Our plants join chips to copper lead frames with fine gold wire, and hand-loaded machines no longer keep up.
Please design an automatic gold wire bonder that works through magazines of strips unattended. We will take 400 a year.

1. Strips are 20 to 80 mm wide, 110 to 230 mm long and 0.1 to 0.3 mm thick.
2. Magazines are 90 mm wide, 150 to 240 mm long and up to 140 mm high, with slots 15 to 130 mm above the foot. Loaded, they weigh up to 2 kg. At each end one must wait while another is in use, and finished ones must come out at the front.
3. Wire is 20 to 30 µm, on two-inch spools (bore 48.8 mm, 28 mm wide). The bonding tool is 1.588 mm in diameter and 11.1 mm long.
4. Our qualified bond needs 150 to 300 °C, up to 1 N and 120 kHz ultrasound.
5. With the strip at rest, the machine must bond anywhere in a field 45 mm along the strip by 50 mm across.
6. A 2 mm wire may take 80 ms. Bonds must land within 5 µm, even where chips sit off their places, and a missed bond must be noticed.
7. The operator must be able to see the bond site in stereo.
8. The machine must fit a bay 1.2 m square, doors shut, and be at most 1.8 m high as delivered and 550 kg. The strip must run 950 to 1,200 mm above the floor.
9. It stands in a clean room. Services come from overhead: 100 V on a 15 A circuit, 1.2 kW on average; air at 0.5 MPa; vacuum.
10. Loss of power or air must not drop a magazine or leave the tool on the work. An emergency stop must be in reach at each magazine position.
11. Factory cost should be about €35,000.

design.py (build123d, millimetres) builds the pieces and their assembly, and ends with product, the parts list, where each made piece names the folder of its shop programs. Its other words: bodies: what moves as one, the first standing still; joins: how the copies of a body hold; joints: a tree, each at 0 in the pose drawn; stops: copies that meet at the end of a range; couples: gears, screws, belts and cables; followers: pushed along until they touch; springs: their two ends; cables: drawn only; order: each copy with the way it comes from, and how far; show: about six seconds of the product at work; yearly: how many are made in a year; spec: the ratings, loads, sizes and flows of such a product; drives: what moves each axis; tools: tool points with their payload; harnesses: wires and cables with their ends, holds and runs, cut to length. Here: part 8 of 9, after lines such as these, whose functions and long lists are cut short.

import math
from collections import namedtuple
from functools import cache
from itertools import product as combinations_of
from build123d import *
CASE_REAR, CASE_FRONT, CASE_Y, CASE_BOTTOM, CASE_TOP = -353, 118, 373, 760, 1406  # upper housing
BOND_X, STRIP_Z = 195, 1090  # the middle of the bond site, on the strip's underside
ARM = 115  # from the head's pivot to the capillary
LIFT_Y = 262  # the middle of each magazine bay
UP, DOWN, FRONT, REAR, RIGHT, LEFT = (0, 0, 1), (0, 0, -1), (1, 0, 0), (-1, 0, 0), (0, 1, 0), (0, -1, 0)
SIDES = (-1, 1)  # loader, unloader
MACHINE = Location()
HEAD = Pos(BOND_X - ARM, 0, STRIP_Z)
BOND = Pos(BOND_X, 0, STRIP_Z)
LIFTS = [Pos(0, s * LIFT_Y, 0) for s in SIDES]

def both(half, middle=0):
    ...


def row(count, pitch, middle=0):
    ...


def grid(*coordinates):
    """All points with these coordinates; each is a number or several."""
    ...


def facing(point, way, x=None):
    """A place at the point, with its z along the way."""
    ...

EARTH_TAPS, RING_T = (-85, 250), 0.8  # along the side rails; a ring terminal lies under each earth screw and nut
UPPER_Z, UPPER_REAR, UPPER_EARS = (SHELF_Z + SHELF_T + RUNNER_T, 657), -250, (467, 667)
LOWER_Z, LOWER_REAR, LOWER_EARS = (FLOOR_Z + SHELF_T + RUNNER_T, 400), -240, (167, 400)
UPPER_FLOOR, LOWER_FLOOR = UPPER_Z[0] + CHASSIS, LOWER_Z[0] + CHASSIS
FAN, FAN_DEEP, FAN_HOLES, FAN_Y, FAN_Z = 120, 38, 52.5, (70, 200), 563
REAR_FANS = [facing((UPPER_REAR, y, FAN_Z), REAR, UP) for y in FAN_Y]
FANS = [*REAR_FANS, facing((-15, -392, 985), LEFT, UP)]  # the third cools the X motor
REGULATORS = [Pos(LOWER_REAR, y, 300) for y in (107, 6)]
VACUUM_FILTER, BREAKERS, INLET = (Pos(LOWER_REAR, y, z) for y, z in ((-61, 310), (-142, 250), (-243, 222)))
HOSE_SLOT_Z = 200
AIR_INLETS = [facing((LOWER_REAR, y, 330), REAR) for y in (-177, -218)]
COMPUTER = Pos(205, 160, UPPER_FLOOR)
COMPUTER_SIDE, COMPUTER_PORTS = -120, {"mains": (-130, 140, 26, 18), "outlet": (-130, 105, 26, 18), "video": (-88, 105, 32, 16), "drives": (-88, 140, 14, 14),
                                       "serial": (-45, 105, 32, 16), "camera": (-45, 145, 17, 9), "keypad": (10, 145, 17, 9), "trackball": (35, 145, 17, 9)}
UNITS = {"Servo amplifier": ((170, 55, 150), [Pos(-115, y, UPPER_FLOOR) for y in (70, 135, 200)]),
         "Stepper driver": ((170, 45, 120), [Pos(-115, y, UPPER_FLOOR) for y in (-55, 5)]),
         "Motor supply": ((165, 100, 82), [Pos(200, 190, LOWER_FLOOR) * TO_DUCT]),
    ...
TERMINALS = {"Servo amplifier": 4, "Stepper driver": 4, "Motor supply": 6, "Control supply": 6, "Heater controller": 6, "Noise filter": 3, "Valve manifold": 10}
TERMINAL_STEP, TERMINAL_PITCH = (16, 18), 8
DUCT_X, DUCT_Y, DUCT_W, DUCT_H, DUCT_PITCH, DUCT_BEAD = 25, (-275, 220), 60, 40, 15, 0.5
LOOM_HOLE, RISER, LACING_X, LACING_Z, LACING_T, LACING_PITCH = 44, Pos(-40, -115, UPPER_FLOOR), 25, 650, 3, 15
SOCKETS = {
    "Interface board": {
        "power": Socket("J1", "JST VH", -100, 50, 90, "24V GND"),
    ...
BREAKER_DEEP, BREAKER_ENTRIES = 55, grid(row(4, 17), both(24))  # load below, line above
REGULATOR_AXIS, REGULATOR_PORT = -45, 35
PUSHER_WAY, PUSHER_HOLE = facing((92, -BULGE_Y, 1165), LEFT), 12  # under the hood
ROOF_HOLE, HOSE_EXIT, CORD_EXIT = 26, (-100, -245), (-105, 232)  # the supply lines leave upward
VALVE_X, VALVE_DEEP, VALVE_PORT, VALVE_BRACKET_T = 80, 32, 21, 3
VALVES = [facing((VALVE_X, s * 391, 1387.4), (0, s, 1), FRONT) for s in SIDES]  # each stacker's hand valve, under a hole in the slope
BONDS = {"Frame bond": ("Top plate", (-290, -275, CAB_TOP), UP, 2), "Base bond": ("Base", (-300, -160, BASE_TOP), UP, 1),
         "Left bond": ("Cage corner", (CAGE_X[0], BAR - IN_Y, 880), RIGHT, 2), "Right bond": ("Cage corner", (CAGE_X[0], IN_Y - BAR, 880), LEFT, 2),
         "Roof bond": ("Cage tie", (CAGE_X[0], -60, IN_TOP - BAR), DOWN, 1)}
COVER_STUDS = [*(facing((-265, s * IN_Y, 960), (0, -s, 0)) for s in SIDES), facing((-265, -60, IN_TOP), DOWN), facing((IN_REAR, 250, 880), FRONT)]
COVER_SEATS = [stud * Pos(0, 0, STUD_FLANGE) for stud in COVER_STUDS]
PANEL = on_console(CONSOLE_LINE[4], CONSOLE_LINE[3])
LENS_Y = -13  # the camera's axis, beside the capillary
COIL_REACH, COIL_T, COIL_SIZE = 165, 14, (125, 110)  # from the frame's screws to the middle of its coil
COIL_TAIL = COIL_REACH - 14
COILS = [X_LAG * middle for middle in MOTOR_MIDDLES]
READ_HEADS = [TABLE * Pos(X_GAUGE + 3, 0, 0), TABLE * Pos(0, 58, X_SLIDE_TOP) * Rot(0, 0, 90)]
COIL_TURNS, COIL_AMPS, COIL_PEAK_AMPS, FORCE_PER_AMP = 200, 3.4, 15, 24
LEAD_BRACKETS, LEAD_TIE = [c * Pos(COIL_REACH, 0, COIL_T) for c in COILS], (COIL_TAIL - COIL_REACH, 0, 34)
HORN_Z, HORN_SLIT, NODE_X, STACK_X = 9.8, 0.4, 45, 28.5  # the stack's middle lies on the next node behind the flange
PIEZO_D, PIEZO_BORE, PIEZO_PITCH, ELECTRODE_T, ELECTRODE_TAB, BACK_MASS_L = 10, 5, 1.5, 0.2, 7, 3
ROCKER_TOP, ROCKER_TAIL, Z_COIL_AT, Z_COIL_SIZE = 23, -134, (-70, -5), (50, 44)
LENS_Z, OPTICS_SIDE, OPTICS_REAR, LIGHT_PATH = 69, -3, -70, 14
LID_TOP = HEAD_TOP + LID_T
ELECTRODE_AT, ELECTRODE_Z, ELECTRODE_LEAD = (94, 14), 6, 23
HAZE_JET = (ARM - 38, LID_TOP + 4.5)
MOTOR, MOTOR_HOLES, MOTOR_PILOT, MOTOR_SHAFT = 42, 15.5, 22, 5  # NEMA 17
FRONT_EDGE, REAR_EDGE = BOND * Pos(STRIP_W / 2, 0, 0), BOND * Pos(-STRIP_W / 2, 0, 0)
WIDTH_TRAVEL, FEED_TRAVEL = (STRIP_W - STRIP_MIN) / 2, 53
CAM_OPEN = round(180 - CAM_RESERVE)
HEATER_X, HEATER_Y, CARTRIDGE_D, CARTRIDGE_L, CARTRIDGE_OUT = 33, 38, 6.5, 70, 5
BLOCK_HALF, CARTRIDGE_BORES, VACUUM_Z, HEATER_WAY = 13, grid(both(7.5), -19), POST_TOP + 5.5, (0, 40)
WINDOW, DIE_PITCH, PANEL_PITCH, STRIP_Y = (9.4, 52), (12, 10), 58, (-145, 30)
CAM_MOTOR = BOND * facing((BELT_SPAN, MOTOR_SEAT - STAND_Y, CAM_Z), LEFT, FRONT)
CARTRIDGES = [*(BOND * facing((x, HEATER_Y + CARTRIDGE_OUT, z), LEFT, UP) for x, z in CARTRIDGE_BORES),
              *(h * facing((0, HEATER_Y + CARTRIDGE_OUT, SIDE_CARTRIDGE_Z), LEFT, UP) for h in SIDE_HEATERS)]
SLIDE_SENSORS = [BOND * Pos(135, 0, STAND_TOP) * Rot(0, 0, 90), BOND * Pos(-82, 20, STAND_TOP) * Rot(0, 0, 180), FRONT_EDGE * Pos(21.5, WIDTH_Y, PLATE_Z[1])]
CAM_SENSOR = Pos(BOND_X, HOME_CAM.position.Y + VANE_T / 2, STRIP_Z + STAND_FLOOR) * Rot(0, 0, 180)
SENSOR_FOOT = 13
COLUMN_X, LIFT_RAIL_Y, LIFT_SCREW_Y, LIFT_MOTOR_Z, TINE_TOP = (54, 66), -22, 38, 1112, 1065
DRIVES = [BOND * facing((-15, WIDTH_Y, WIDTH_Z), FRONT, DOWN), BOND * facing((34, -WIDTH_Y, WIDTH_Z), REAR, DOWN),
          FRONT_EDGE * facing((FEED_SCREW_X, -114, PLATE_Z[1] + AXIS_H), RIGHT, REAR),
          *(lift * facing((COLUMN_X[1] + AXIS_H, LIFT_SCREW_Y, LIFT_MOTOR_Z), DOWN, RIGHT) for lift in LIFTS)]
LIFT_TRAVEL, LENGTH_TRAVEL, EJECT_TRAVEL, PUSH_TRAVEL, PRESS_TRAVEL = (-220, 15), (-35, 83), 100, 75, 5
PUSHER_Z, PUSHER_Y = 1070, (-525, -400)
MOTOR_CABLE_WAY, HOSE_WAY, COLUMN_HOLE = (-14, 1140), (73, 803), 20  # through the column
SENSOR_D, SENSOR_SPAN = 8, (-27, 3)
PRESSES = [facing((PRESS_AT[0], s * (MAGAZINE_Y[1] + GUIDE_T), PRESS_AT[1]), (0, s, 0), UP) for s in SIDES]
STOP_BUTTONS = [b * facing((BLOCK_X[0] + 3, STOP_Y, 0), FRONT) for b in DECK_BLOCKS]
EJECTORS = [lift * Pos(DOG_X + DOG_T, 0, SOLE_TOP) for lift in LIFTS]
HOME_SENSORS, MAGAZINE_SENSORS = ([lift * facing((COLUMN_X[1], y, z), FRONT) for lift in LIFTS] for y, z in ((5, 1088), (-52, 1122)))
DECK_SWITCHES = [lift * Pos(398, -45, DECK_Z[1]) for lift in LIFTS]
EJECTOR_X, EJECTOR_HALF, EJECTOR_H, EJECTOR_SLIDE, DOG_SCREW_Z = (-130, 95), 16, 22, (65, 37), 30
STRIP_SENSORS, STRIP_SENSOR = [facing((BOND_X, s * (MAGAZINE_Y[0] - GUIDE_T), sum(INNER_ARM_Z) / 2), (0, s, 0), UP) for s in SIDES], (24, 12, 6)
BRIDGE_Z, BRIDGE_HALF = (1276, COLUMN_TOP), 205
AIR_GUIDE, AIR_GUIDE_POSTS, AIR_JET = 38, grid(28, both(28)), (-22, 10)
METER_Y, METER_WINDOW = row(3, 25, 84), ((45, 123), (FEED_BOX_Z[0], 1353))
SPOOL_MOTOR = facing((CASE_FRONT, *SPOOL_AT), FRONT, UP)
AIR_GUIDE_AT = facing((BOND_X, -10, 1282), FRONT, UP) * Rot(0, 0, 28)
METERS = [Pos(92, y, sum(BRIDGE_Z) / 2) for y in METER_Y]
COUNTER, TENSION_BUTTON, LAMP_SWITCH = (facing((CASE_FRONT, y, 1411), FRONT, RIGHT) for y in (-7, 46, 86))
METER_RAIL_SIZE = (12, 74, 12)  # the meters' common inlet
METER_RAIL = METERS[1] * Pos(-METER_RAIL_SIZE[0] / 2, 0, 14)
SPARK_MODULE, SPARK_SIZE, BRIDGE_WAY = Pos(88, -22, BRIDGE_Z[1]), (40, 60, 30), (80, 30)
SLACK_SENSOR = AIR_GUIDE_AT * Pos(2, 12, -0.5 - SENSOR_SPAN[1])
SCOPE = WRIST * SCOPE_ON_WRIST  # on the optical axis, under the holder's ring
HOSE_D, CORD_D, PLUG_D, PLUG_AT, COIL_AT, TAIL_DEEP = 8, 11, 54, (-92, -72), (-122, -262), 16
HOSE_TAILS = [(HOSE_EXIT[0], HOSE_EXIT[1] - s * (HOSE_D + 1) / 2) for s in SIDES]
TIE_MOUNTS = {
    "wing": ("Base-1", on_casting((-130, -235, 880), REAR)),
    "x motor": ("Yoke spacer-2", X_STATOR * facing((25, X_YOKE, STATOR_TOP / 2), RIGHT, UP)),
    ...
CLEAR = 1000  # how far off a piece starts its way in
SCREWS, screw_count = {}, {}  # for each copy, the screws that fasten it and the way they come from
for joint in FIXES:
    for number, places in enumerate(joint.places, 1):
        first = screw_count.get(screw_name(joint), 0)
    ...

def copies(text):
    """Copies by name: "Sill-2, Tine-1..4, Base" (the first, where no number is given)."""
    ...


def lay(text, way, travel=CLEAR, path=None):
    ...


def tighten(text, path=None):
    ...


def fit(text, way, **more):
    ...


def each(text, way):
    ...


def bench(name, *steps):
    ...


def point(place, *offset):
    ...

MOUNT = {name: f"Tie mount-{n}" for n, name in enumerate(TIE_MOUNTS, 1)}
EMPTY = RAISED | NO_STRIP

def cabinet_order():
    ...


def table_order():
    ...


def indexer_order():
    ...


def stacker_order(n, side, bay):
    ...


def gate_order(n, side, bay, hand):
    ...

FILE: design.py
def front_order():
    return [
        *bench("feed plate", lay("Feed plate", UP), fit("Wire bar, Hinge block", FRONT), fit("Stepper-5, Stepper shaft-5", REAR), fit("Spool holder", FRONT), lay("Spool ring", FRONT),
               lay("Hood peg, Hood washer", RIGHT), lay("Spool hood cheek", RIGHT, path=[[0, 5, 0], [0, 0, 100]]), lay("Hood pivot", RIGHT), lay("Wire spool", FRONT), lay("Spool hood", RIGHT)),
        *bench("feed box", lay("Feed box", UP), lay("Feed box lid", UP), lay("Frame counter, Tension button, Lamp switch", FRONT),
               lay("Tension button nut, Lamp switch nut", REAR, path=[[-30, 0, 0], [0, 0, -180]]), fit("Air guide post-1..2", FRONT)),
        *bench("bridge", lay("Bridge", UP), fit("Scope bracket", DOWN), fit("Spark module", UP), fit("Flow meter-1..3, Meter knob-1..3, Meter rail", FRONT), lay("@feed box", FRONT), tighten("Feed box"),
               lay("@feed plate", FRONT), tighten("Feed plate"),
               bench("air guide", lay("Air guide body", UP), each("Slack sensor, Sensor nut-5", REAR)), lay("@air guide", FRONT), each("Air guide window, Air guide frame", FRONT)),
        *fit("Head screen", UP), *lay("@bridge", FRONT), *tighten("Bridge")]


def console_order():
    return [
        *bench("console", lay("Console shell", UP), lay("Console cheek-1", LEFT), lay("Console cheek-2", RIGHT), lay("Keypad, Display", Plane(PANEL).z_dir),
               fit("Trackball", Plane(PANEL).z_dir), fit("Tool plate, Hand rest", UP), lay("Heat label", UP), lay("Badge", FRONT)),
        *lay("@console", FRONT), *lay("Bay guard-1..2", FRONT),
        *(step for n, s in enumerate(SIDES, 1) for step in tighten(f"Bay guard-{n}", path=[[0, 20 * s, 0], [0, 0, 2], [0, 600 * s, 0]]))]  # from the side, under the deck


def rack_order():
    return [
        *bench("button panel", lay("Button panel", UP), lay("Power button-1..3", FRONT), lay("Power button nut-1..3", REAR)),
        *bench("upper rack", lay("Upper tray", UP), lay("Fan panel", REAR), lay("Upper left ear", LEFT), lay("Upper right ear", RIGHT), lay("Standoff-1..10, Earth stud-3", DOWN),
               lay("Lock washer-5", UP), lay("Earth nut-5, Riser grommet, Tray edging", UP), lay("Fan grommet-1..2", REAR),
               fit("Ultrasonic board, Interface board, Computer, Servo amplifier-1..3, Stepper driver-1..2", UP), fit("Lacing bar", UP), lay("@button panel", FRONT), tighten("Button panel"),
               lay("Fan case-1..2, Fan rotor-1..2", REAR), fit("Fan guard-1..2", REAR)),
        *lay("@upper rack", REAR), *tighten("Upper left ear, Upper right ear"),
        *bench("lower rack", lay("Lower tray", UP), lay("Service panel", REAR), lay("Lower left ear", LEFT), lay("Lower right ear", RIGHT),
               lay("Earth stud-1..2", DOWN), lay("Lock washer-3..4", UP), lay("Earth nut-3..4", UP), lay("Slot edging, Window edging", REAR), fit("Breakers", FRONT),
               fit("Regulator-1..2, Regulator knob-1..2, Regulator gauge-1..2, Vacuum filter, Panel tie mount, Mains inlet, Air inlet-1..2", REAR), lay("Air inlet nut-1..2", FRONT),
               fit("Mounting rail, Duct", UP), lay("Contactor, Terminal strip-1..4", UP),
               fit("Motor supply, Control supply, Heater controller, Noise filter, Valve manifold", UP)),
        *lay("@lower rack", REAR), *tighten("Lower left ear, Lower right ear"),
        *lay("Earth screw-3", DOWN, 14), *(step for n, side in ((4, 1), (5, -1)) for step in lay(f"Earth screw-{n}", UP, path=[[0, 0, 14], [0, side * CLEAR, 0]])),
        *lay("Duct lid", UP, path=[[0, 0, 180], [CLEAR, 0, 0]])]


def door_order():
    """With the door shut, its pins come through the cabinet's open side; with it open they go straight in."""
    return [
        *fit("Door catch", FRONT), *lay("Door washer", FRONT),
        *bench("door", lay("Door", UP), lay("Door lug-1..2", REAR), lay("Earth stud-4", DOWN),
               *(lay(text, UP, path=[[0, 0, 15], [-100, 0, 0]]) for text in ("Lock washer-6", "Earth nut-6"))), *lay("@door", FRONT),
        *(step for n, rise in ((1, 60), (2, -60)) for step in lay(f"Door pin-{n}", UP, path=[[0, 0, rise], [0, 34, 0], [-110, 0, 0], [0, -CLEAR, 0]]))]


def cover_stud(n):
    return each(f"Cover stud-{n}, Lock washer-{n + 6}, Earth nut-{n + 6}", Plane(COVER_STUDS[n - 1]).z_dir)


def cover_order():
    steps = [*bench("cage", lay("Cage rail-1", UP), lay("Cage tie-1..2, Cage stub-1", RIGHT), lay("Cage rail-2", RIGHT), lay("Cage stub-2", FRONT),
                    lay("Cage corner-1..2, Cage post-1..2", DOWN), lay("Cage sole-1..2", DOWN)),
             *lay("@cage", REAR), *tighten("Cage sole-1..2"), *tighten(", ".join(BONDS)), *console_order()]
    for n, (side, hand) in enumerate(zip(SIDES, ("Left", "Right")), 1):
        out, inward = (0, side, 0), (0, -side, 0)
        steps += [*fit(f"Bulge stay-{n}, Valve bracket-{n}", out, path=[[0, 0, -25], [0, 200 * side, 0]]),
                  *fit(f"Stacker valve-{n}, Valve knob-{n}", Plane(VALVES[n - 1]).z_dir), *fit(f"{hand} front plate", UP),
                  *bench(f"{hand} skirt", lay(f"{hand} skirt", UP), lay(f"Deck front-{n}", FRONT)), *lay(f"@{hand} skirt", out), *tighten(f"{hand} skirt"), *fit(f"Stop plate-{n}", FRONT),
                  *bench(f"{hand} cover", lay(f"{hand} bulge", UP), lay(f"{hand} rear cheek", REAR), fit(f"{hand} front cheek", FRONT), lay(f"{hand} cover", inward), cover_stud(n),
                         each("Hood lug, Pusher grommet", out) if side < 0 else []),
                  *lay(f"@{hand} cover", out), *tighten(f"{hand} cover, {hand} bulge"),
                  *bench(f"{hand} panel", lay(f"{hand} panel", UP), lay(f"Earth screw-{n}", out), each(f"Earth nut-{n + 10}, Lock washer-{n}, Earth nut-{n}", inward)), *lay(f"@{hand} panel", out), *tighten(f"{hand} panel")]
    along = Plane(SCOPE).z_dir
    return [
        *steps, *bench("hood", lay("Pusher hood", UP), lay("Hood cheek", REAR), lay("Guard strip", RIGHT)), *lay("@hood", LEFT), *tighten("Pusher hood, Hood cheek"), *fit("Pusher guard", LEFT),
        *bench("top cover", lay("Top cover", UP), cover_stud(3), lay("Cord gland", UP), lay("Gland nut", DOWN)), *lay("@top cover", UP), *tighten("Top cover"),
        *bench("link", lay("Scope link", UP), lay("Link peg-1..2", UP)), *lay("@link", DOWN, path=[[0, 0, -6], [400, 0, 0]]), *lay("Shoulder knob", UP), *each("Wrist block, Wrist knob", UP),
        *fit("Focus block, Focus knob-1..2, Scope holder, Focus stop", along), *lay("Microscope, Scope nose, Eyepiece-1..2, Zoom knob-1..2", along),
        *lay("Scope screw", -Plane(SCOPE).x_dir, 20),
        *lay("Roof grommet, Monitor grommet", UP), *each("Air hose, Vacuum hose", UP), *lay("Mains cord, Mains plug", UP), *lay("Signal tower, Green lamp, Amber lamp, Red lamp", UP),
        *lay("Monitor, Monitor screen, Monitor stand", UP), *lay("Copy holder", REAR),
        *bench("rear cover", lay("Rear cover", UP), lay("Rear box", REAR), cover_stud(4), lay("Rear strip", REAR)), *lay("@rear cover", REAR), *tighten("Rear cover")]


order = [*cabinet_order(), *indexer_order(), *table_order(), *stacker_order(1, -1, "loader"), *stacker_order(2, 1, "unloader"), *front_order(),
         *gate_order(1, -1, "loader", "Left"), *gate_order(2, 1, "unloader", "Right"), *rack_order(), *door_order(), *cover_order()]


LAST_WELDED = {**dict.fromkeys(copies("Top plate, Right front post, Top rail-2"), "Runner-1"), **dict.fromkeys(copies("Fan panel, Upper tray"), "Upper right ear-1"),
               **dict.fromkeys(copies("Cage post-1..2, Cage tie-2"), "Cage sole-1")}


def with_mounts(steps):
    """Each tie mount is stuck on right after the piece that carries it, or after the last piece of its weldment."""
    for step in steps:
        yield {**step, "steps": list(with_mounts(step["steps"]))} if "group" in step else step
        for name, (carrier, place) in TIE_MOUNTS.items():
            if LAST_WELDED.get(carrier, carrier) in step.get("put", ()):
                yield from lay(MOUNT[name], Plane(place).z_dir, 150)


def indexed(start, end, seconds):
    """The claws open and go back, shut, and carry the strip from one place to the other."""
    return [{"move": {"claws": 3}, "seconds": 0.05}, {"move": {"feed": -FEED_TRAVEL, "pusher": 0}, "seconds": seconds}, {"move": {"claws": 0}, "seconds": 0.05},
            {"move": {"feed": end - start - FEED_TRAVEL, "strip": end}, "seconds": seconds}]


show = [
    {"move": {"head z": 4, "scope arm": 33, "scope wrist": -33, "loader": LIFT_TRAVEL[0], "unloader": LIFT_TRAVEL[0], "loader ejector": EJECT_TRAVEL, "unloader ejector": EJECT_TRAVEL}, "seconds": 0.8},
    {"move": {"loader ejector": 0, "unloader ejector": 0, "claws": 3}, "seconds": 0.3},
    {"move": {"loader": -100, "unloader": LIFT_TRAVEL[1], "feed": -FEED_TRAVEL}, "seconds": 0.6},  # the claws go back while the strip is clamped
    {"move": {"camshaft": CAM_OPEN, "pusher": PUSH_TRAVEL, "unloader press": PRESS_TRAVEL}, "seconds": 0.3},
    *indexed(0, PANEL_PITCH, 0.25),
    {"move": {"camshaft": 0}, "seconds": 0.2},
]
for k, (die_x, die_y) in enumerate(grid(both(2 * DIE_PITCH[0]), both(2 * DIE_PITCH[1])), 1):  # a wire on each corner die: ball, loop, stitch, tail
    show += [{"move": {"table y": die_x, "table x": die_y, "spool": 45 * k}, "seconds": 0.2}, {"move": {"head z": 0, "wire clamp": 0.4}, "seconds": 0.1},
             {"move": {"head z": 1.5}, "seconds": 0.06}, {"move": {"table x": die_y + 3.5, "head z": -0.13}, "seconds": 0.1}, {"move": {"head z": 4, "wire clamp": 0}, "seconds": 0.1}]
WAY_OUT = [PANEL_PITCH, *(EMPTY["strip"] - k * 2 * FEED_TRAVEL for k in (2, 1, 0))]
show += [{"move": {"camshaft": CAM_OPEN, "table x": 0, "table y": 0}, "seconds": 0.2}, *(step for span in zip(WAY_OUT, WAY_OUT[1:]) for step in indexed(*span, 0.15)),
         {"move": {"claws": 3}, "seconds": 0.05}, {"move": {"feed": 0}, "seconds": 0.1},
         {"move": {"front rail": WIDTH_TRAVEL, "rear rail": WIDTH_TRAVEL}, "seconds": 0.5}]  # the rails close in for a narrow strip
for k, step in enumerate(show, 1):
    step["move"] |= {f"fan {n}": 360 * k for n in range(1, len(FANS) + 1)}


# ---------------------------------------------------------------- wiring and air lines
CORE_COLOURS = ("red", "blue", "yellow", "white", "brown", "black", "grey", "violet", "pink", "orange", "green", "turquoise")
SUPPLY_COLOURS = {"L": "black", "N": "white", "PE": "green-yellow", "48V": "red", "24V": "blue", "GND": "grey"}
HOSE_6, HOSE_4, BLUE_HOSE = ("black PU hose 6x4", 6), ("black PU hose 4x2.5", 4), ("blue PU hose 6x4", 6)
COIL_CABLE, STEPPER_CABLE, PAIR = ("2x0.75 robot cable", 5), ("4x0.25 robot cable", 4), ("2x0.25 robot cable", 3)
SENSOR_CABLE, BUS_CABLE, CORD = ("3x0.14 flex cable", 3.5), ("3x0.14 screened cable", 4), ("3x0.75 mains cable", 6)
ENCODER_CABLE, HOSE_3 = ("6x0.08 screened robot cable", 3.2), ("black PU hose 3x2", 3)
HEATER_CABLE, PROBE_CABLE = ("3x0.75 PTFE flex cable", 4), ("2x0.08 screened type K thermocouple flex cable, PTFE", 2)
HEATER_ZONES, HEATER_NETS, PROBE_NETS = (1, 1, 2, 3), "L_HEAT1 L_HEAT2 L_HEAT3 N_SAFE PE", "K1+ K1- K2+ K2- K3+ K3- K4+ K4-"  # probe 2 trips the cut-out
THREADED = {"fitted_in_place": True}  # the crimped contacts pass the column before their housing goes on
LABELLED = {"keyed": "a label on plug and socket"}


def port(copy, place, at, out, by="fitting", **more):
    """Where a line leaves a unit, given in the unit's own coordinates."""
    return {"on": copy, "by": by, "at": point(place, *at), "out": point(Rot(*place.orientation), *out), **more}


def unit_port(unit, n, x, y=0, by="fitting", **more):
    """A socket on top of a unit in the racks."""
    (_, _, high), places = UNITS[unit]
    return port(f"{unit}-{n}", places[n - 1], (x, y, high), UP, by, **more)


def amplifier_port(n):
    return unit_port("Servo amplifier", n, -30, by="Mini-Fit 2", **LABELLED)


def encoder_port(n):
    return unit_port("Servo amplifier", n, 10, by="D-sub 9", row=list(RIGHT), **LABELLED)


def driver_port(n, channel):
    return unit_port("Stepper driver", n, row(4, 30, -15)[channel], by="JST XH 4", **LABELLED)


def board_port(label, board="Interface board"):
    return {"board": f"{board}-1", "ref": SOCKETS[board][label].ref, **LABELLED}


def socket_nets(label, board="Interface board"):
    return SOCKETS[board][label].nets


def computer_port(name, by):
    x, z, _, _ = COMPUTER_PORTS[name]
    return port("Computer-1", COMPUTER, (x, COMPUTER_SIDE, z), LEFT, by, row=list(FRONT), **LABELLED)


def terminals(copy, place, entries, out, by="ferrule"):
    middle = [sum(values) / len(entries) for values in zip(*entries)]
    return port(copy, place, middle, out, by, pins={str(k): point(place, *entry) for k, entry in enumerate(entries, 1)})


def unit_terminals(unit, n=1, end=1):
    (long, _, high), places = UNITS[unit]
    deep, drop = TERMINAL_STEP
    return terminals(f"{unit}-{n}", places[n - 1], grid(end * (long / 2 - deep), row(TERMINALS[unit], TERMINAL_PITCH), high - drop / 2), (end, 0, 0))


def breaker_terminals(n, side):
    """The two poles of the 15 A breaker (1) or the 5 A one (2)."""
    return terminals("Breakers-1", BREAKERS, [(BREAKER_DEEP, *entry) for entry in BREAKER_ENTRIES[4 * n - 4 + (side == "line"):4 * n:2]], FRONT)


def ring(copy, seat, out):
    return {"on": copy, "by": "ring M4", "at": point(seat), "out": list(out), "row": list(Plane(seat).z_dir)}


def bond_ring(name, out, layer=0):
    (_, seat, way, _), ((screw,), _, _) = BONDS[name], SCREWS[f"{name}-1"][0]
    return ring(screw, facing(seat, way) * Pos(0, 0, layer * RING_T), out)


def cover_ring(n, out):
    return ring(f"Cover stud-{n}", COVER_SEATS[n - 1], out)


def manifold_port(y):
    (long, _, _), (place,) = UNITS["Valve manifold"]
    return port("Valve manifold-1", place, (-long / 2, y, HOSE_SLOT_Z - LOWER_FLOOR), REAR)


def valve_port(n, y=0):
    return unit_port("Valve manifold", 1, row(6, 20, -8)[n], y)


def regulator_port(n, side):
    return port(f"Regulator-{n}", REGULATORS[n - 1], (REGULATOR_AXIS, side * REGULATOR_PORT, -14), DOWN)


def inlet_port(n, outside):
    return port(f"Air inlet-{n}", AIR_INLETS[n - 1], (0, 0, 14 if outside else -20), UP if outside else DOWN)


def filter_port(way):
    return port("Vacuum filter-1", VACUUM_FILTER, (-20, 0, 42 * way[2]), way)


def roof_port(copy, at, by="fitting"):
    return port(copy, MACHINE, (*at, CASE_TOP - TAIL_DEEP), DOWN, by)


def slot(y):
    return (LOWER_REAR, y, HOSE_SLOT_Z)


def tie(copy, at, along):
    return {"tie": copy, "at": list(at), "along": list(along)}


def ties(d, *names):
    """Ties on the named mounts, round a bundle of this diameter."""
    return {name: tie(MOUNT[name], point(TIE_MOUNTS[name][1], 0, 0, 5.2 + d / 2), Plane(TIE_MOUNTS[name][1]).x_dir) for name in names}


def mounts_in(run):
    return [item for item in run if item in TIE_MOUNTS]


def over_bar(rung, d):
    """A tie round a bundle of this diameter that crosses the lacing bar on one of its rungs."""
    return tie("Lacing bar-1", (LACING_X, rung * LACING_PITCH, LACING_Z + d / 2 + 0.2), FRONT)


def under_bar(y, d):
    return tie("Lacing bar-1", (LACING_X, y, LACING_Z - LACING_T - d / 2 - 0.2), RIGHT)


def in_duct(y, side=0):
    """A place in the duct's middle, or in a gap of its wall."""
    return (DUCT_X + side * DUCT_W / 2, y, LOWER_FLOOR + DUCT_H / 2)


def breakout(at, along):
    return {"at": list(at), "along": list(along)}


def splice(at, along):
    """Where the units' own leads are crimped to the cores of a trunk cable, under heat-shrink."""
    return {"by": "splice", **breakout(at, along)}


def lead_tie(n):
    return {"bracket": tie(f"Lead bracket-{n}", point(LEAD_BRACKETS[n - 1], *LEAD_TIE), UP)}


def colour_of(net, other):
    return SUPPLY_COLOURS.get(net.split("_")[0], other)


def cable(sort, start, end, nets="", amps=0, first_pin=1, pins=(1, None)):
    """pins: the first and last of these nets that the cable takes from its start."""
    taken = list(enumerate(nets.split(), 1))[pins[0] - 1:pins[1]]
    cores = [[net, str(pin), str(k + first_pin), colour_of(net, CORE_COLOURS[k]), amps] for k, (pin, net) in enumerate(taken)]
    return {"kind": sort[0], "d": sort[1], "from": start, "to": end, **({"cores": cores} if cores else {})}


def trunk(start, end, nets, amps):
    count = len(nets.split())
    return cable((f"{count}x0.14 flex cable", 2.5 + count / 4), start, end, nets, amps)


def heater_leads(n):
    """Mains and earth in one jacket, the thermocouple screened in another."""
    pins, nets = (HEATER_ZONES[n - 1], 4, 5, 4 + 2 * n, 5 + 2 * n), f"{HEATER_NETS} {PROBE_NETS}".split()
    cores = [[nets[pin - 1], str(pin), str(k + 1), colour_of(nets[pin - 1], CORE_COLOURS[k % 3]), int(k < 2)] for k, pin in enumerate(pins)]
    return [cable(sort, "splice", f"heater {n}") | {"cores": taken} for sort, taken in ((HEATER_CABLE, cores[:3]), (PROBE_CABLE, cores[3:]))]


def jacketed(loose, *cables):
    """Gathers the wires between two ends into one cable of this diameter; gives the cables and the wires that stay loose."""
    def ends_of(wire):
        return tuple(pin.rsplit(".", 1)[0] for pin in wire[1:3])

    made_up = []
    for start, end, d in cables:
        cores = [w for w in loose if ends_of(w) == (start, end)]
        made_up.append(cable((f"{len(cores)}x{cores[0][3].split()[0]} flex cable", d), start, end)
                       | {"cores": [[net, a.rsplit(".")[1], b.rsplit(".")[1], colour_of(net, CORE_COLOURS[k]), amps] for k, (net, a, b, _, amps) in enumerate(cores)]})
    return made_up, [w for w in loose if ends_of(w) not in [c[:2] for c in cables]]


def wires(nets_of_ends, *links):
    """Each link is two ends, nets, mm2 and amps. A wire takes the next free pin of its net at each end."""
    free = {(end, net): [] for end, nets in nets_of_ends.items() for net in nets.split()}
    for end, nets in nets_of_ends.items():
        for pin, net in enumerate(nets.split(), 1):
            free[end, net].append(f"{end}.{pin}")
    return [[net, free[start, net].pop(0), free[end, net].pop(0), f"{mm2} mm2 {colour_of(net, 'orange')}", amps * (net != "PE")]
            for start, end, nets, mm2, amps in links for net in nets.split()]


def pair(sort, start, end, net, amps):
    return cable(sort, start, end, f"{net}+ {net}-", amps)


def phases(start, end, net):
    return cable(STEPPER_CABLE, start, end, f"{net}_A+ {net}_A- {net}_B+ {net}_B-", 1.5)


def encoder(start, end, net):
    return cable(ENCODER_CABLE, start, end, f"5V GND {net}_A+ {net}_A- {net}_B+ {net}_B-", 0.1)


def tied(*via):
    return {"via": via, "cover": "ties"}


def sleeved(*via):
    return {"via": via, "cover": "sleeve"}


def listed(run):
    if isinstance(run, dict):
        return run | {"via": listed(run["via"])}
    return [list(stop) if isinstance(stop, tuple) else stop for stop in run]


def harness(name, ends, holds, runs, cables, after="@cage", **more):
    return {"name": name, "after": after, "ends": ends, "holds": holds, "cables": cables, "runs": [listed(run) for run in runs], **more}


def leads(name, start, end, nets, *way, after="Valve manifold-1"):
    """Loose mains wires from one terminal to the next."""
    return harness(name, {"a": start, "b": end}, {}, [["a", *way, "b"]], [], after, wires=wires({"a": nets, "b": nets}, ("a", "b", nets, 2.5, 10)))


def line(name, start, end, *way, sort=HOSE_6, after="Valve manifold-1"):
    return harness(name, {"a": start, "b": end}, {}, [["a", *way, "b"]], [cable(sort, "a", "b")], after)


# Supplies and loads
#   100 V 10 A   mains lead > inlet > 15 A breaker > noise filter > strip 1 > contactor > strip 2 > motor supply, heater controller
#   100 V 4 A    strip 1 > 5 A breaker > strip 3 > control supply, computer (150 W) > monitor (30 W)
#   100 V 4 A    heater controller > four 100 W cartridges with thermocouples and earthed sheaths (bond site 2, preheater, afterheater)
#   48 V 10 A    motor supply > three servo amplifiers > X, Y and Z coils; read heads > amplifiers > computer
#   24 V 10 A    control supply > strip 4 > interface board > brakes, claw solenoid, valves, lamps, signal tower, fans; buttons and sensors
#                strip 4 > contactor > strip 4 > two stepper drivers > motors; ultrasonic board > piezo rings, clamp actuator, spark
#   stop chain   both stop buttons > door catch > OFF > ON or the holding contact > the contactor's coil, brakes, valves and claws
#                the stop buttons' second contacts break the coil's return, so that no single short keeps it in
#   earth        inlet > lower rack > upper rack, door, frame > side panels, base, cage > its four covers
#   air 0.5 MPa  inlet 1 > regulator 2 > manifold with pressure switch > stacker valves > press cylinders, which it releases; pusher and ejectors
#   air 0.2 MPa  manifold > regulator 1 > manifold > flow meters > air guide, tensioner, cooling
#   vacuum       inlet 2 < filter < manifold with vacuum switch < PTFE hose < heater carrier < insulator < block < plate
harnesses = [
    harness("Mains lead", {"a": port("Mains inlet-1", INLET, (-62, 0, 0), REAR, "solder"), "b": roof_port("Mains cord-1", CORD_EXIT, "mould")}, ties(10, "rack", "crossing mains", "mains"),
            [["a", 690, (-340, -236, 205), (-348, -187, 166), (-342, -118, 190), (-328, -96, 290), (-285, -108, 343), (-235, -114, 345), (-195, -142, 440), "rack",
              275, (-245, -70, 700), "crossing mains", 430, (-235, 205, 712), (-225, 258, 750), "mains", 540, "b"]], [cable(("grey 3x2 mains cable", 10), "a", "b", "L_IN N_IN PE", 10)]),
    harness("Air supply", {"a": inlet_port(1, True), "b": roof_port("Air hose-1", HOSE_TAILS[0])}, ties(6, "air"),
            [["a", 840, (-285, -168, 326), (-294, -146, 322), (-275, -124, 322), (-235, -126, 324), (-165, -150, 440), (-180, -252, 745), "air", 540, (-190, -240, 1150), "b"]],
            [cable(BLUE_HOSE, "a", "b")]),
    harness("Vacuum supply", {"a": inlet_port(2, True), "b": roof_port("Vacuum hose-1", HOSE_TAILS[1])}, ties(6, "vacuum"),
            [["a", 890, (-292, -208, 322), (-305, -178, 310), (-280, -144, 308), (-235, -142, 310), (-145, -155, 440), (-172, -252, 745), "vacuum", 540, (-170, -250, 1150), "b"]],
            [cable(BLUE_HOSE, "a", "b")]),
    line("Air in", inlet_port(1, False), regulator_port(2, -1), 405, (-165, -155, 305), (-160, -80, 230), (-200, -36, 202), slot(-30), (-278, -29, 232)),
    line("Main air", regulator_port(2, 1), manifold_port(-22), 195, (-278, 39, 232), slot(32)),
    line("Low air in", regulator_port(1, -1), manifold_port(0), 200, (-278, 64, 232), slot(45)),
    line("Low air out", regulator_port(1, 1), manifold_port(22), 290, (-295, 138, 225), (-298, 105, 185), (-275, 68, 192), slot(60)),
    line("Vacuum in", inlet_port(2, False), filter_port(DOWN), 410, (-150, -185, 305), (-145, -105, 235), (-195, -64, 200), slot(-60), (-264, -61, 228)),
    line("Vacuum out", filter_port(UP), valve_port(0, -22), 365, (-255, -58, 400), (-220, -40, 425), (-165, 0, 360)),

    harness("X motor", {"drive": amplifier_port(1), "coil": port("Table coil-1", COILS[0], (COIL_TAIL, 0, COIL_T), UP, "solder")}, ties(5, "wing", "x motor") | lead_tie(1),
            [["drive", 560, (-148, 20, 700), (-155, -200, 700), (-160, -255, 750), "wing", 130, "x motor", 305, (-125, -205, 1110), (-90, -160, 1140), (-52, -110, 1100), "bracket", 33, "coil"]],
            [pair(COIL_CABLE, "drive", "coil", "X", COIL_AMPS)]),
    harness("Y motor", {"drive": amplifier_port(3), "coil": port("Table coil-2", COILS[1], (COIL_TAIL, 0, COIL_T), UP, "solder"),
                        "count": encoder_port(3), "reader": port("Read head-2", READ_HEADS[1], (14, 0, 28), UP, "lead")}, ties(7, "base right", "y motor right") | lead_tie(2),
            [["drive", 340, (-200, 258, 750), "base right", 185, (-200, 185, 978), "y motor right", 335, (-205, 110, 1150), (-170, 62, 1180), (-136, 10, 1140), "bracket", 33, "coil"],
             ["count", 340, (-195, 258, 750), "base right"], ["y motor right", 345, (-190, 130, 1120), (-120, 120, 1140), (-55, 90, 1095), "reader"]],
            [pair(COIL_CABLE, "drive", "coil", "Y", COIL_AMPS), encoder("count", "reader", "Y")]),
    harness("Head", {"drive": amplifier_port(2), "board": board_port("clamp", "Ultrasonic board"), "coil": port("Z coil-1", HEAD, (-94.5, -3, Z_COIL_AT[1]), (-0.96, -0.28, 0), "solder"),
                     "clamp": port("Clamp actuator-1", HEAD, (30, -20, 28), LEFT, "lead"),
                     "generator": board_port("transducer", "Ultrasonic board"), "piezo": port("Piezo ring-2", HEAD, (STACK_X - 1.5 * PIEZO_PITCH, -PIEZO_D / 2, HORN_Z), LEFT, "lead"),
                     "count": encoder_port(2), "reader": port("Z read head-1", HEAD, (-28, 17, 20), UP, "lead"), "lamp board": board_port("ring lamp"),
                     "lamp": port("Objective-1", HEAD, (ARM, LENS_Y - 10, LID_TOP - 7), LEFT, "lead"),
                     "computer": computer_port("camera", "USB-A"), "camera": port("Camera-1", HEAD, (-102, LENS_Y, LENS_Z), REAR, "lead")},
            {"fork": breakout((-195, -200, 690), RIGHT), "bar": over_bar(-5, 7), **ties(9, "base left", "y motor left", "head"), **ties(2, "optics side"),
             "tail": tie("Rocker-1", point(HEAD, ROCKER_TAIL + 14, -4.7, Z_COIL_AT[1]), FRONT)},
            [tied("drive", 400, (-175, 80, 690), "fork", 260, (-195, -255, 750), "base left", 182, (-198, -192, 978), "y motor left"),
             ["y motor left", 400, (-190, -115, 1200), (-110, -80, 1260), (-35, -45, 1210), "head"],
             tied("board", 320, "bar", 290, (-150, -130, 680), "fork"),
             ["head", 205, (-30, -58, 1078), (-75, -70, 1072), (-104, -38, 1080), (-78, -7, 1084), "tail", 25, "coil"], ["head", 180, (0, -48, 1095), (85, -55, 1112), "clamp"],
             ["generator", 325, "bar"], ["lamp board", 400, "bar"], ["computer", 200, "bar"], ["count", 410, (-165, 80, 700), "fork"],
             ["head", 200, (0, -52, 1090), (95, -42, 1106), "piezo"], ["head", 215, (-42, -48, 1096), (-60, -22, 1122), (0, 8, 1126), "reader"],
             ["head", 150, (15, -50, 1158), "optics side", 125, (175, -48, 1145), "lamp"], ["head", 120, (-50, -45, 1165), "camera"]],
            [encoder("count", "reader", "Z"), cable(("USB robot cable", 3), "computer", "camera"), cable(("2x0.08 robot cable", 2), "lamp board", "lamp", socket_nets("ring lamp"), 0.05),
             cable(("3x0.08 screened robot cable", 2.5), "generator", "piezo", socket_nets("transducer", "Ultrasonic board"), 0.3),
             pair(PAIR, "drive", "coil", "Z", 2), cable(PAIR, "board", "clamp", socket_nets("clamp", "Ultrasonic board"), 0.1)]),
    harness("Indexer", {**{f"d{k}": driver_port(2, k) for k in range(4)}, "board": board_port("claws"),
                        "front": port("Stepper-1", DRIVES[0], (0, 0, -40), DOWN, "lead"), "rear": port("Stepper-2", DRIVES[1], (MOTOR / 2, 0, -32), FRONT, "lead"),
                        "feed": port("Stepper-3", DRIVES[2], (-MOTOR / 2, 0, -25), REAR, "lead"), "cam": port("Stepper-4", CAM_MOTOR, (0, 0, -40), DOWN, "lead"),
                        "claws": port("Claw solenoid-1", FRONT_EDGE, (45, -58, -21), RIGHT, "lead"),
                        "count": encoder_port(1), "reader": port("Read head-1", READ_HEADS[0], (22, 16, 20), RIGHT, "lead"), "homes": board_port("indexer"),
                        "splice": splice((-35, 155, 974), FRONT),
                        "home 1": port("Cam sensor-1", CAM_SENSOR, (SENSOR_FOOT, 0, 2.5), FRONT, "lead"),
                        **{f"home {n + 1}": port(f"Slide sensor-{n}", place, (SENSOR_FOOT, 0, 3), FRONT, "lead") for n, place in enumerate(SLIDE_SENSORS, 1)}},
            {"fork": breakout((-110, 110, 715), RIGHT), "bar": over_bar(-4, 9), **ties(14, "deck"), **ties(12, "stand rear"), **ties(9, "stand front"), **ties(4, "front motor", "step"),
             "bridge": tie("Nut bridge-1", point(FRONT_EDGE, 62, 8, -30.3), FRONT)},
            [*([f"d{k}", 200, "fork"] for k in range(4)), ["board", 330, "bar", 250, (-80, 30, 712), "fork"],
             tied("fork", 510, (-150, 220, 715), (-162, 262, 760), (-120, 225, 920), "splice", 47, "deck", 245, (70, 130, 972), (86, 70, 925), "stand rear", 180, (240, 30, 897), "stand front"),
             ["deck", 140, "front"], ["deck", 245, (75, 120, 980), (80, 50, 935), "front motor", 190, (82, -95, 910), (100, -135, 892), "step", 140, (235, -137, 890), "rear"], ["stand rear", 180, (235, 8, 898), "cam"],
             ["stand front", 330, (390, 10, 920), (405, -100, 1000), "feed"], ["stand front", 340, (395, 40, 920), (415, 25, 985), (365, 10, 1052), "bridge", 80, (280, -12, 1067), "claws"],
             ["homes", 310, "bar"], ["count", 95, "fork"], ["deck", 185, (68, 120, 985), "reader"], ["stand rear", 145, (115, -25, 897), "home 1"], ["stand front", 155, (362, 48, 950), "home 2"],
             ["stand rear", 160, (82, 16, 940), "home 3"], ["stand front", 325, (385, 70, 920), (385, 120, 1010), (310, 132, 1022), "home 4"]],
            [encoder("count", "reader", "X"), trunk("homes", "splice", socket_nets("indexer"), 0.02),
             *(cable(SENSOR_CABLE, "splice", f"home {n}", socket_nets("indexer"), 0.02, pins=(3 * n - 2, 3 * n)) for n in range(1, 5)),
             phases("d0", "front", "FRONT"), phases("d1", "rear", "REAR"), phases("d2", "feed", "FEED"), phases("d3", "cam", "CAM"), cable(PAIR, "board", "claws", socket_nets("claws"), 0.25)]),
    harness("Heaters", {"power": unit_port("Heater controller", 1, -20, by="Micro-Fit 2x3"), "probes": unit_port("Heater controller", 1, 20, by="JST XH 8"), "valve": valve_port(0, -8),
                        "splice": splice((-40, 184, 972), FRONT),
                        **{f"heater {n}": port(f"Cartridge-{n}", place, (-CARTRIDGE_D / 2, 0, CARTRIDGE_OUT / 2), REAR, "lead") for n, place in enumerate(CARTRIDGES, 1)},
                        "vacuum": port("Heater carrier-1", BOND, (-12, 0, VACUUM_Z), REAR)},
            {"fork": breakout((90, -40, 380), FRONT), "way": breakout((-150, -225, 455), UP), **ties(9, "crossing heaters", "deck heaters"), **ties(7, "under top"), **ties(3, "top right", "front heater", "top left")},
            [["power", 215, "fork"], ["probes", 215, "fork"], ["valve", 385, "way"],
             tied("fork", 360, (-110, -190, 390), "way", 475, (-175, -120, 690), "crossing heaters", 535, (-180, 200, 725), (-150, 275, 770), (-110, 240, 930), "splice", 54, "deck heaters"),
             tied("deck heaters", 240, (60, 155, 970), (80, 85, 966), (105, 42, 968), "under top"), ["under top", 132, (191, 40, 984), (188, 40, 1030), "heater 1"],
             ["under top", 140, (199, 40, 984), (202, 40, 1030), "heater 2"], ["under top", 170, (193, 40, 984), (192, 38, 1018), (160, 18, 1045), "vacuum"],
             ["deck heaters", 200, (60, 155, 978), (105, 100, 997), "top right", 110, (195, 108, 1012), "heater 4"],
             ["deck heaters", 238, (62, 145, 976), (78, 70, 968), "front heater", 175, (82, -70, 965), (100, -96, 997), "top left", 110, (195, -108, 1012), "heater 3"]],
            [cable(("5x0.75 flex cable", 6.5), "power", "splice", HEATER_NETS, 4), cable(("8x0.14 screened type K compensating cable", 5), "probes", "splice", PROBE_NETS, first_pin=6),
             *(lead for n in range(1, 5) for lead in heater_leads(n)), cable(("PTFE hose 4x2.5", 4), "valve", "vacuum")]),
    harness("Wire feed", {"drive": driver_port(1, 0), "motor": port("Stepper-5", SPOOL_MOTOR, (0, 0, -40), DOWN, "lead"), "board": board_port("feed box"), "trigger": board_port("spark", "Ultrasonic board"),
                          "spark": port("Spark module-1", SPARK_MODULE, (-SPARK_SIZE[0] / 2, 0, SPARK_SIZE[2] / 2), REAR, "JST XH 5"), "slack": port("Slack sensor-1", SLACK_SENSOR, (0, 0, SENSOR_SPAN[0]), DOWN, "M5 3"),
                          "counter": port("Frame counter-1", COUNTER, (0, 0, -35), DOWN, "solder"), "button": port("Tension button-1", TENSION_BUTTON, (0, 0, -22), DOWN, "solder"),
                          "switch": port("Lamp switch-1", LAMP_SWITCH, (0, 0, -20), DOWN, "solder"),
                          "air": valve_port(0, 15), "meters": port("Meter rail-1", METER_RAIL, (-METER_RAIL_SIZE[0] / 2, METER_Y[0] - METER_Y[1], METER_RAIL_SIZE[2] / 2), REAR), "box": splice((-10, -40, 1350), FRONT)},
            {"bar": over_bar(-10, 9), "fork": breakout((-222, -215, 680), LEFT), **ties(12, "post low", "post high", "cage top")},
            [["air", 680, (-150, -110, 370), (-195, -225, 455), (-215, -170, 620), "fork"], ["drive", 225, "fork"], ["board", 330, "bar", 295, (-190, -160, 670), "fork"], ["trigger", 260, "bar"],
             tied("fork", 295, (-222, -275, 750), "post low", 302, (-168, -350, 1050), "post high", 260, (-150, -325, 1310), "cage top", 240, "box"), ["box", 120, "motor"],
             ["box", 95, "spark"], ["box", 130, (62, -15, 1385), "counter"], ["box", 160, (66, 30, 1385), "button"], ["box", 190, (66, 65, 1385), "switch"],
             ["box", 220, (45, -25, 1310), (55, -22, 1275), (110, -20, 1266), "slack"], ["box", 160, "meters"]],
            [phases("drive", "motor", "SPOOL"), cable(("5x0.14 screened cable", 4), "trigger", "spark", socket_nets("spark", "Ultrasonic board"), 0.2),
             trunk("board", "box", socket_nets("feed box"), 0.05), cable(HOSE_6, "air", "meters"),
             *(cable((f"{last - first + 1}x0.08 cable", 3), "box", end, socket_nets("feed box"), 0.05, pins=(first, last))
               for end, first, last in (("slack", 1, 3), ("button", 4, 7), ("counter", 8, 9), ("switch", 9, 10)))]),
    harness("Spark and air", {**{f"meter {n}": port(f"Flow meter-{n}", meter, (0, 0, 55), REAR) for n, meter in enumerate(METERS, 1)},
                              "spark": port("Spark module-1", SPARK_MODULE, (0, 15, SPARK_SIZE[2]), UP, "screw"),
                              "electrode": port("Electrode holder-1", HEAD, (ELECTRODE_AT[0], ELECTRODE_AT[1] + 4, ELECTRODE_LEAD), RIGHT, "solder"),
                              "return": port("Clamp body-1", HEAD, (26, 7.7, 27), FRONT, "screw"), "guide": port("Air guide body-1", AIR_GUIDE_AT, (*AIR_JET, -8), DOWN),
                              "tensioner": port("Tensioner-1", HEAD, (ARM, OPTICS_SIDE + 8, 87), RIGHT), "cooling": port("Optics body-1", HEAD, (HAZE_JET[0], OPTICS_SIDE, HAZE_JET[1]), RIGHT)},
            {"way": breakout((*BRIDGE_WAY, BRIDGE_Z[1] + 5), UP), **ties(7, "under bridge", "optics"), "clamp": tie("Clamp body-1", point(HEAD, 48, 6.5, 27.5), FRONT)},
            [["meter 1", 60, "way"], ["meter 2", 80, "way"], ["meter 3", 105, "way"], ["spark", 60, "way", 130, (80, 50, 1250), "under bridge", 225, (130, 120, 1255), (150, 20, 1255), "guide"],
             sleeved("under bridge", 290, (100, 155, 1235), (125, 110, 1185), "optics"), ["optics", 90, "tensioner"], ["optics", 65, "cooling"], ["optics", 135, (150, 45, 1150), "electrode"],
             ["optics", 145, (135, 35, 1165), (155, 22, 1128), "clamp", 21, "return"]],
            [cable(HOSE_3, f"meter {n}", end) for n, end in enumerate(("guide", "tensioner", "cooling"), 1)], "@bridge",
            wires=[["SPARK_HV", "spark.1", "electrode.1", "AWG24 white silicone 10000 V", 0.04], ["SPARK_RETURN", "spark.2", "return.1", "AWG26 black silicone", 0.04]]),
    harness("Motor fan", {"board": board_port("motor fan"), "fan": port("Fan case-3", FANS[2], (-FAN / 2, 35, 10), REAR, "lead")}, {"bar": over_bar(-17, 3), **ties(3, "wing side")},
            [["board", 220, "bar", 405, (-140, -285, 700), (-158, -290, 760), "wing side", 130, (-88, -345, 905), (-62, -385, 895), "fan"]], [cable(PAIR, "board", "fan", socket_nets("motor fan"), 0.25)]),
    harness("Rack fans", {"board": board_port("rack fans") | THREADED, **{f"fan {n}": port(f"Fan case-{n}", fan, (-FAN / 2, 35, 10), REAR, "lead") for n, fan in enumerate(REAR_FANS, 1)}},
            {"fork": breakout((UPPER_REAR - 8, 292, 472), FRONT), "bar": over_bar(19, 5)},
            [["board", 610, (150, -60, 650), (90, 230, 660), "bar", 380, (-150, 288, 480), "fork"], ["fork", 230, (-290, 240, 465), (-270, 130, 470), "fan 1"], ["fork", 95, (-280, 262, 470), "fan 2"]],
            [cable(PAIR, "board", f"fan {n}", socket_nets("rack fans"), 0.25, pins=(2 * n - 1, 2 * n)) for n in (1, 2)]),
    harness("Pusher", {"a": valve_port(1, -10), "b": valve_port(1, 10), "board": board_port("pusher"),
                       **{end: port("Pusher cylinder-1", MACHINE, (BOND_X - 15, PUSHER_Y[0] + y, PUSHER_Z + 6), REAR, by, after="@Left cover")
                          for end, y, by in (("out", 14, "fitting"), ("back", 24, "fitting"), ("reeds", 34, "M5 3"))}},
            {"fork": breakout((-150, -185, 455), UP), "bar": over_bar(-16, 4), **ties(8, "yoke outer"), "way": {"by": "Pusher grommet-1", "at": point(PUSHER_WAY), "along": list(LEFT)}},
            [["a", 350, "fork"], ["b", 365, "fork"], ["board", 265, "bar", 655, (-160, -275, 720), (-165, -292, 980), (-145, -304, 1055), "yoke outer"],
             tied("fork", 735, (-172, -280, 720), (-170, -295, 980), (-148, -304, 1058), "yoke outer", 285, (15, -365, 1100), (80, -405, 1158), "way"),
             ["way", 205, (92, -530, 1125), "out"], ["way", 195, (95, -522, 1125), "back"], ["way", 180, (88, -515, 1125), "reeds"]],
            [cable(HOSE_4, "a", "out"), cable(HOSE_4, "b", "back"), cable(SENSOR_CABLE, "board", "reeds", socket_nets("pusher"), 0.01)]),
]
# the runs that differ between the two sides
STACKER_LENGTHS = ({"drive": 175, "riser": 525, "motor": 210, "lift board": 275, "lift bar": 130, "home": 95, "magazine": 135, "hoses": [505, (-200, -240, 650)],
                    "deck board": 295, "deck bar": 450, "full": 215, "valve": [600, (-130, -100, 380), (-190, -210, 455), "tray", 485]},
                   {"drive": 280, "riser": 475, "motor": 240, "lift board": 275, "lift bar": 245, "home": 130, "magazine": 175, "hoses": [410, (-205, -100, 650), "crossing hoses", 455],
                    "deck board": 540, "deck bar": 450, "full": 245, "valve": [775, (-130, -100, 380), (-192, -155, 455), (-225, -100, 640), "crossing valve", 630]})
for n, (s, bay, hand, cut) in enumerate(zip(SIDES, ("Loader", "Unloader"), ("left", "right"), STACKER_LENGTHS), 1):
    hole = point(LIFTS[n - 1], sum(COLUMN_X) / 2, *MOTOR_CABLE_WAY)
    mount, way, leads_at = (("yoke inner", [(-150, -268, 750), (-155, -265, 1000)], splice((-90, -262, 1058), FRONT)),
                            ("column", [(-165, 285, 750), (-60, 270, 830)], splice((42, LIFT_Y - 14, 935), UP)))[n - 1]
    valve = [port(f"Stacker valve-{n}", VALVES[n - 1], (x, 11 * s, 10 - VALVE_DEEP), (0, s, 0)) for x in both(VALVE_PORT)]
    lift, deck, floor, sole = socket_nets(f"lift {n}"), socket_nets(f"deck {n}"), f"floor {hand}", f"sole {hand}"
    harnesses += [
        harness(bay, {"drive": driver_port(1, n) | THREADED, "board": board_port(f"lift {n}") | THREADED, "splice": leads_at,
                      "motor": port(f"Brake stepper-{n}", DRIVES[n + 2], (-MOTOR / 2, 8, -28), REAR, "lead"),
                      "home": port(f"Home sensor-{n}", HOME_SENSORS[n - 1], (0, 0, SENSOR_SPAN[0]), DOWN, "lead"),
                      "magazine": port(f"Magazine sensor-{n}", MAGAZINE_SENSORS[n - 1], (0, 0, SENSOR_SPAN[0]), DOWN, "lead"),
                      "strip": port(f"Strip sensor-{n}", STRIP_SENSORS[n - 1], (STRIP_SENSOR[0] / 2, 0, STRIP_SENSOR[2] / 2), FRONT, "lead")},
                {"fork": breakout((-90, s * 170, 670), RIGHT), "bar": over_bar(4 * s - 5, 7), **ties(9, mount), "arm": tie(f"Inner arm-{n}", (176, s * 150.3, 1177), FRONT)},
                [tied("drive", cut["drive"], "fork", cut["riser"], *way, "splice", 47, mount, cut["motor"], hole, "motor"), ["board", cut["lift board"], "bar", cut["lift bar"], "fork"],
                 [mount, cut["home"], "home"], [mount, cut["magazine"], "magazine"],
                 [mount, 385, hole, (120, s * 238 - 25, 1140), (121, s * 160, 1145), "arm", 97, (210, s * 149, 1182), (208, s * 155, 1203), "strip"]],
                [phases("drive", "motor", bay.upper()), trunk("board", "splice", lift, 0.15), cable(PAIR, "splice", "motor", lift, 0.15, 5, (1, 2)),
                 cable(SENSOR_CABLE, "splice", "home", lift, 0.02, pins=(3, 5)), cable(SENSOR_CABLE, "splice", "magazine", lift, 0.02, pins=(6, 8)),
                 cable(("3x0.08 flex cable", 2.5), "splice", "strip", lift, 0.02, pins=(9, 11))]),
        harness(f"{bay} deck", {"a": valve_port(n + 1, -10), "b": valve_port(n + 1, 10), "board": board_port(f"deck {n}") | THREADED,
                                "splice": splice((160, s * (LIFT_Y + 62), 782), FRONT),
                                **{end: port(f"Ejector-{n}", EJECTORS[n - 1], (x, EJECTOR_HALF * s, 12), (0, s, 0), by) for end, x, by in (("out", 87, "fitting"), ("back", 72, "fitting"), ("reeds", 28, "lead"))},
                                "stop": terminals(f"Stop button-{n}", STOP_BUTTONS[n - 1], grid(both(4), both(4), -30), DOWN, "screw"),
                                "full": port(f"Deck switch-{n}", DECK_SWITCHES[n - 1], (0, 0, -6), DOWN, "M5 3")},
                {"fork": breakout((-170, -180 + 25 * s, 455), UP), "bar": over_bar(15 * s, 7), **ties(10, floor, sole, *mounts_in(cut["hoses"]))},
                [["a", 370, "fork"], ["b", 390, "fork"], ["board", cut["deck board"], (110, 200 * s - 30, 655), "bar", cut["deck bar"], (-185, s * 280, 735), (-165, s * 312, 790), floor],
                 tied("fork", *cut["hoses"], (-208, s * 285, 735), (-170, s * 312, 795), floor, 215, (60, s * (LIFT_Y + HOSE_WAY[0]), HOSE_WAY[1]), "splice", 47, sole),
                 [sole, 165, (300, s * (LIFT_Y + 58), 782), "out"], [sole, 145, "back"], [sole, 100, "reeds"], [sole, 205, "stop"], [sole, cut["full"], (330, s * LIFT_Y - 20 + 25 * s, 795), "full"]],
                [cable(HOSE_4, "a", "out"), cable(HOSE_4, "b", "back"), trunk("board", "splice", deck, 1), cable(("4x0.25 flex cable", 4), "splice", "stop", deck, 1, pins=(1, 4)),
                 cable(SENSOR_CABLE, "splice", "full", deck, 0.02, pins=(5, 7)), cable(SENSOR_CABLE, "splice", "reeds", deck, 0.01, pins=(8, 10))]),
        harness(f"{bay} valve air", {"a": valve_port(n + 3), "b": valve[0]}, ties(6, f"post {hand}", *mounts_in(cut["valve"])),
                [["a", *cut["valve"], (-226, s * 290, 740), f"post {hand}", 440, (-125, s * 338, 1200), (-80, s * 372, 1285), (10, s * 420, 1310), "b"]],
                [cable(HOSE_6, "a", "b")], f"Stacker valve-{n}"),
        line(f"{bay} press air", port(f"Press cylinder-{n}", PRESSES[n - 1], (30, 0, 19), FRONT), valve[1], 290,
             (155, s * 392, 1200), (118, s * 430, 1258), (98, s * 425, 1305), after=f"Stacker valve-{n}"),
    ]

STRIP_NETS = {"mains": "L N PE", "switched": "L_SAFE N_SAFE PE", "control": "L_5A N_5A PE", "low": "24V 24V_SAFE GND"}
AMPLIFIERS, DRIVERS = [f"amplifier {n}" for n in (1, 2, 3)], [f"driver {n}" for n in (1, 2)]
LOOM_NETS = {**{strip: f"{nets} " * 6 for strip, nets in STRIP_NETS.items()}, "filter": "L N PE", "line": "L N", "load": "L_5A N_5A", "stud": "PE",
             "contactor": "L N 24V CHAIN4 COIL L_SAFE N_SAFE 24V_SAFE COIL RETURN2", "heaters": "BUS_A BUS_B GND L_SAFE N_SAFE PE",
             "48 V": "L_SAFE N_SAFE PE - 48V GND_48", "24 V": "L_5A N_5A PE - 24V GND", "coil": socket_nets("contactor"), "interface": socket_nets("power"),
             "ultrasonic": socket_nets("power", "Ultrasonic board"), **dict.fromkeys(AMPLIFIERS, "48V GND_48 " * 2), **dict.fromkeys(DRIVERS, "24V_SAFE GND " * 2)}
LOOM_CABLES, LOOM_WIRES = jacketed(
    wires(LOOM_NETS, ("filter", "mains", "L N PE", 2.5, 10), ("mains", "contactor", "L N", 2.5, 8), ("contactor", "switched", "L_SAFE N_SAFE", 2.5, 8),
          ("mains", "switched", "PE", 2.5, 0), ("mains", "control", "PE", 2.5, 0), ("mains", "stud", "PE", 2.5, 0),
          ("switched", "48 V", "L_SAFE N_SAFE PE", 2.5, 5), ("switched", "heaters", "L_SAFE N_SAFE PE", 2.5, 4),
          ("mains", "line", "L N", 2.5, 4), ("load", "control", "L_5A N_5A", 1.5, 4), ("control", "24 V", "L_5A N_5A PE", 1.5, 3),
          ("24 V", "low", "24V GND", 2.5, 9), ("low", "contactor", "24V 24V_SAFE", 1.5, 7), ("low", "interface", "24V GND", 1.25, 2),
          ("low", "ultrasonic", "24V_SAFE GND", 1.25, 0.7), ("low", "driver 1", "24V_SAFE GND", 1.5, 6), (*DRIVERS, "24V_SAFE GND", 1.5, 3),
          ("48 V", "amplifier 1", "48V GND_48", 2.5, 10), (*AMPLIFIERS[:2], "48V GND_48", 2.5, 6), (*AMPLIFIERS[1:], "48V GND_48", 2.5, 4),
          ("coil", "contactor", socket_nets("contactor"), 0.25, 1)),
    ("coil", "contactor", 4), ("low", "interface", 5.5), ("low", "ultrasonic", 5.5), ("low", "driver 1", 6), ("48 V", "amplifier 1", 7.5),  # what passes from rack to rack
    ("filter", "mains", 8), ("mains", "contactor", 7.5), ("contactor", "switched", 7.5), ("switched", "48 V", 8), ("switched", "heaters", 8),
    ("mains", "line", 7.5), ("load", "control", 6), ("control", "24 V", 6.5))  # and the mains, which share the duct with 24 V
BUTTON_CABLES, _ = jacketed(
    wires({"board": socket_nets("buttons"), "off": "CHAIN3 CHAIN4", "on": "CHAIN4 COIL COIL GND", "reset": "RESET GND"},
          ("board", "off", "CHAIN3 CHAIN4", 0.25, 1), ("board", "on", "CHAIN4 COIL COIL GND", 0.25, 1), ("board", "reset", "RESET GND", 0.25, 0.01)),
    ("board", "off", 3), ("board", "on", 4), ("board", "reset", 3))
DUCT_FORKS = {f"duct {k}": y for k, y in enumerate((-222, -178, -132, -95, -50, 50), 1)}
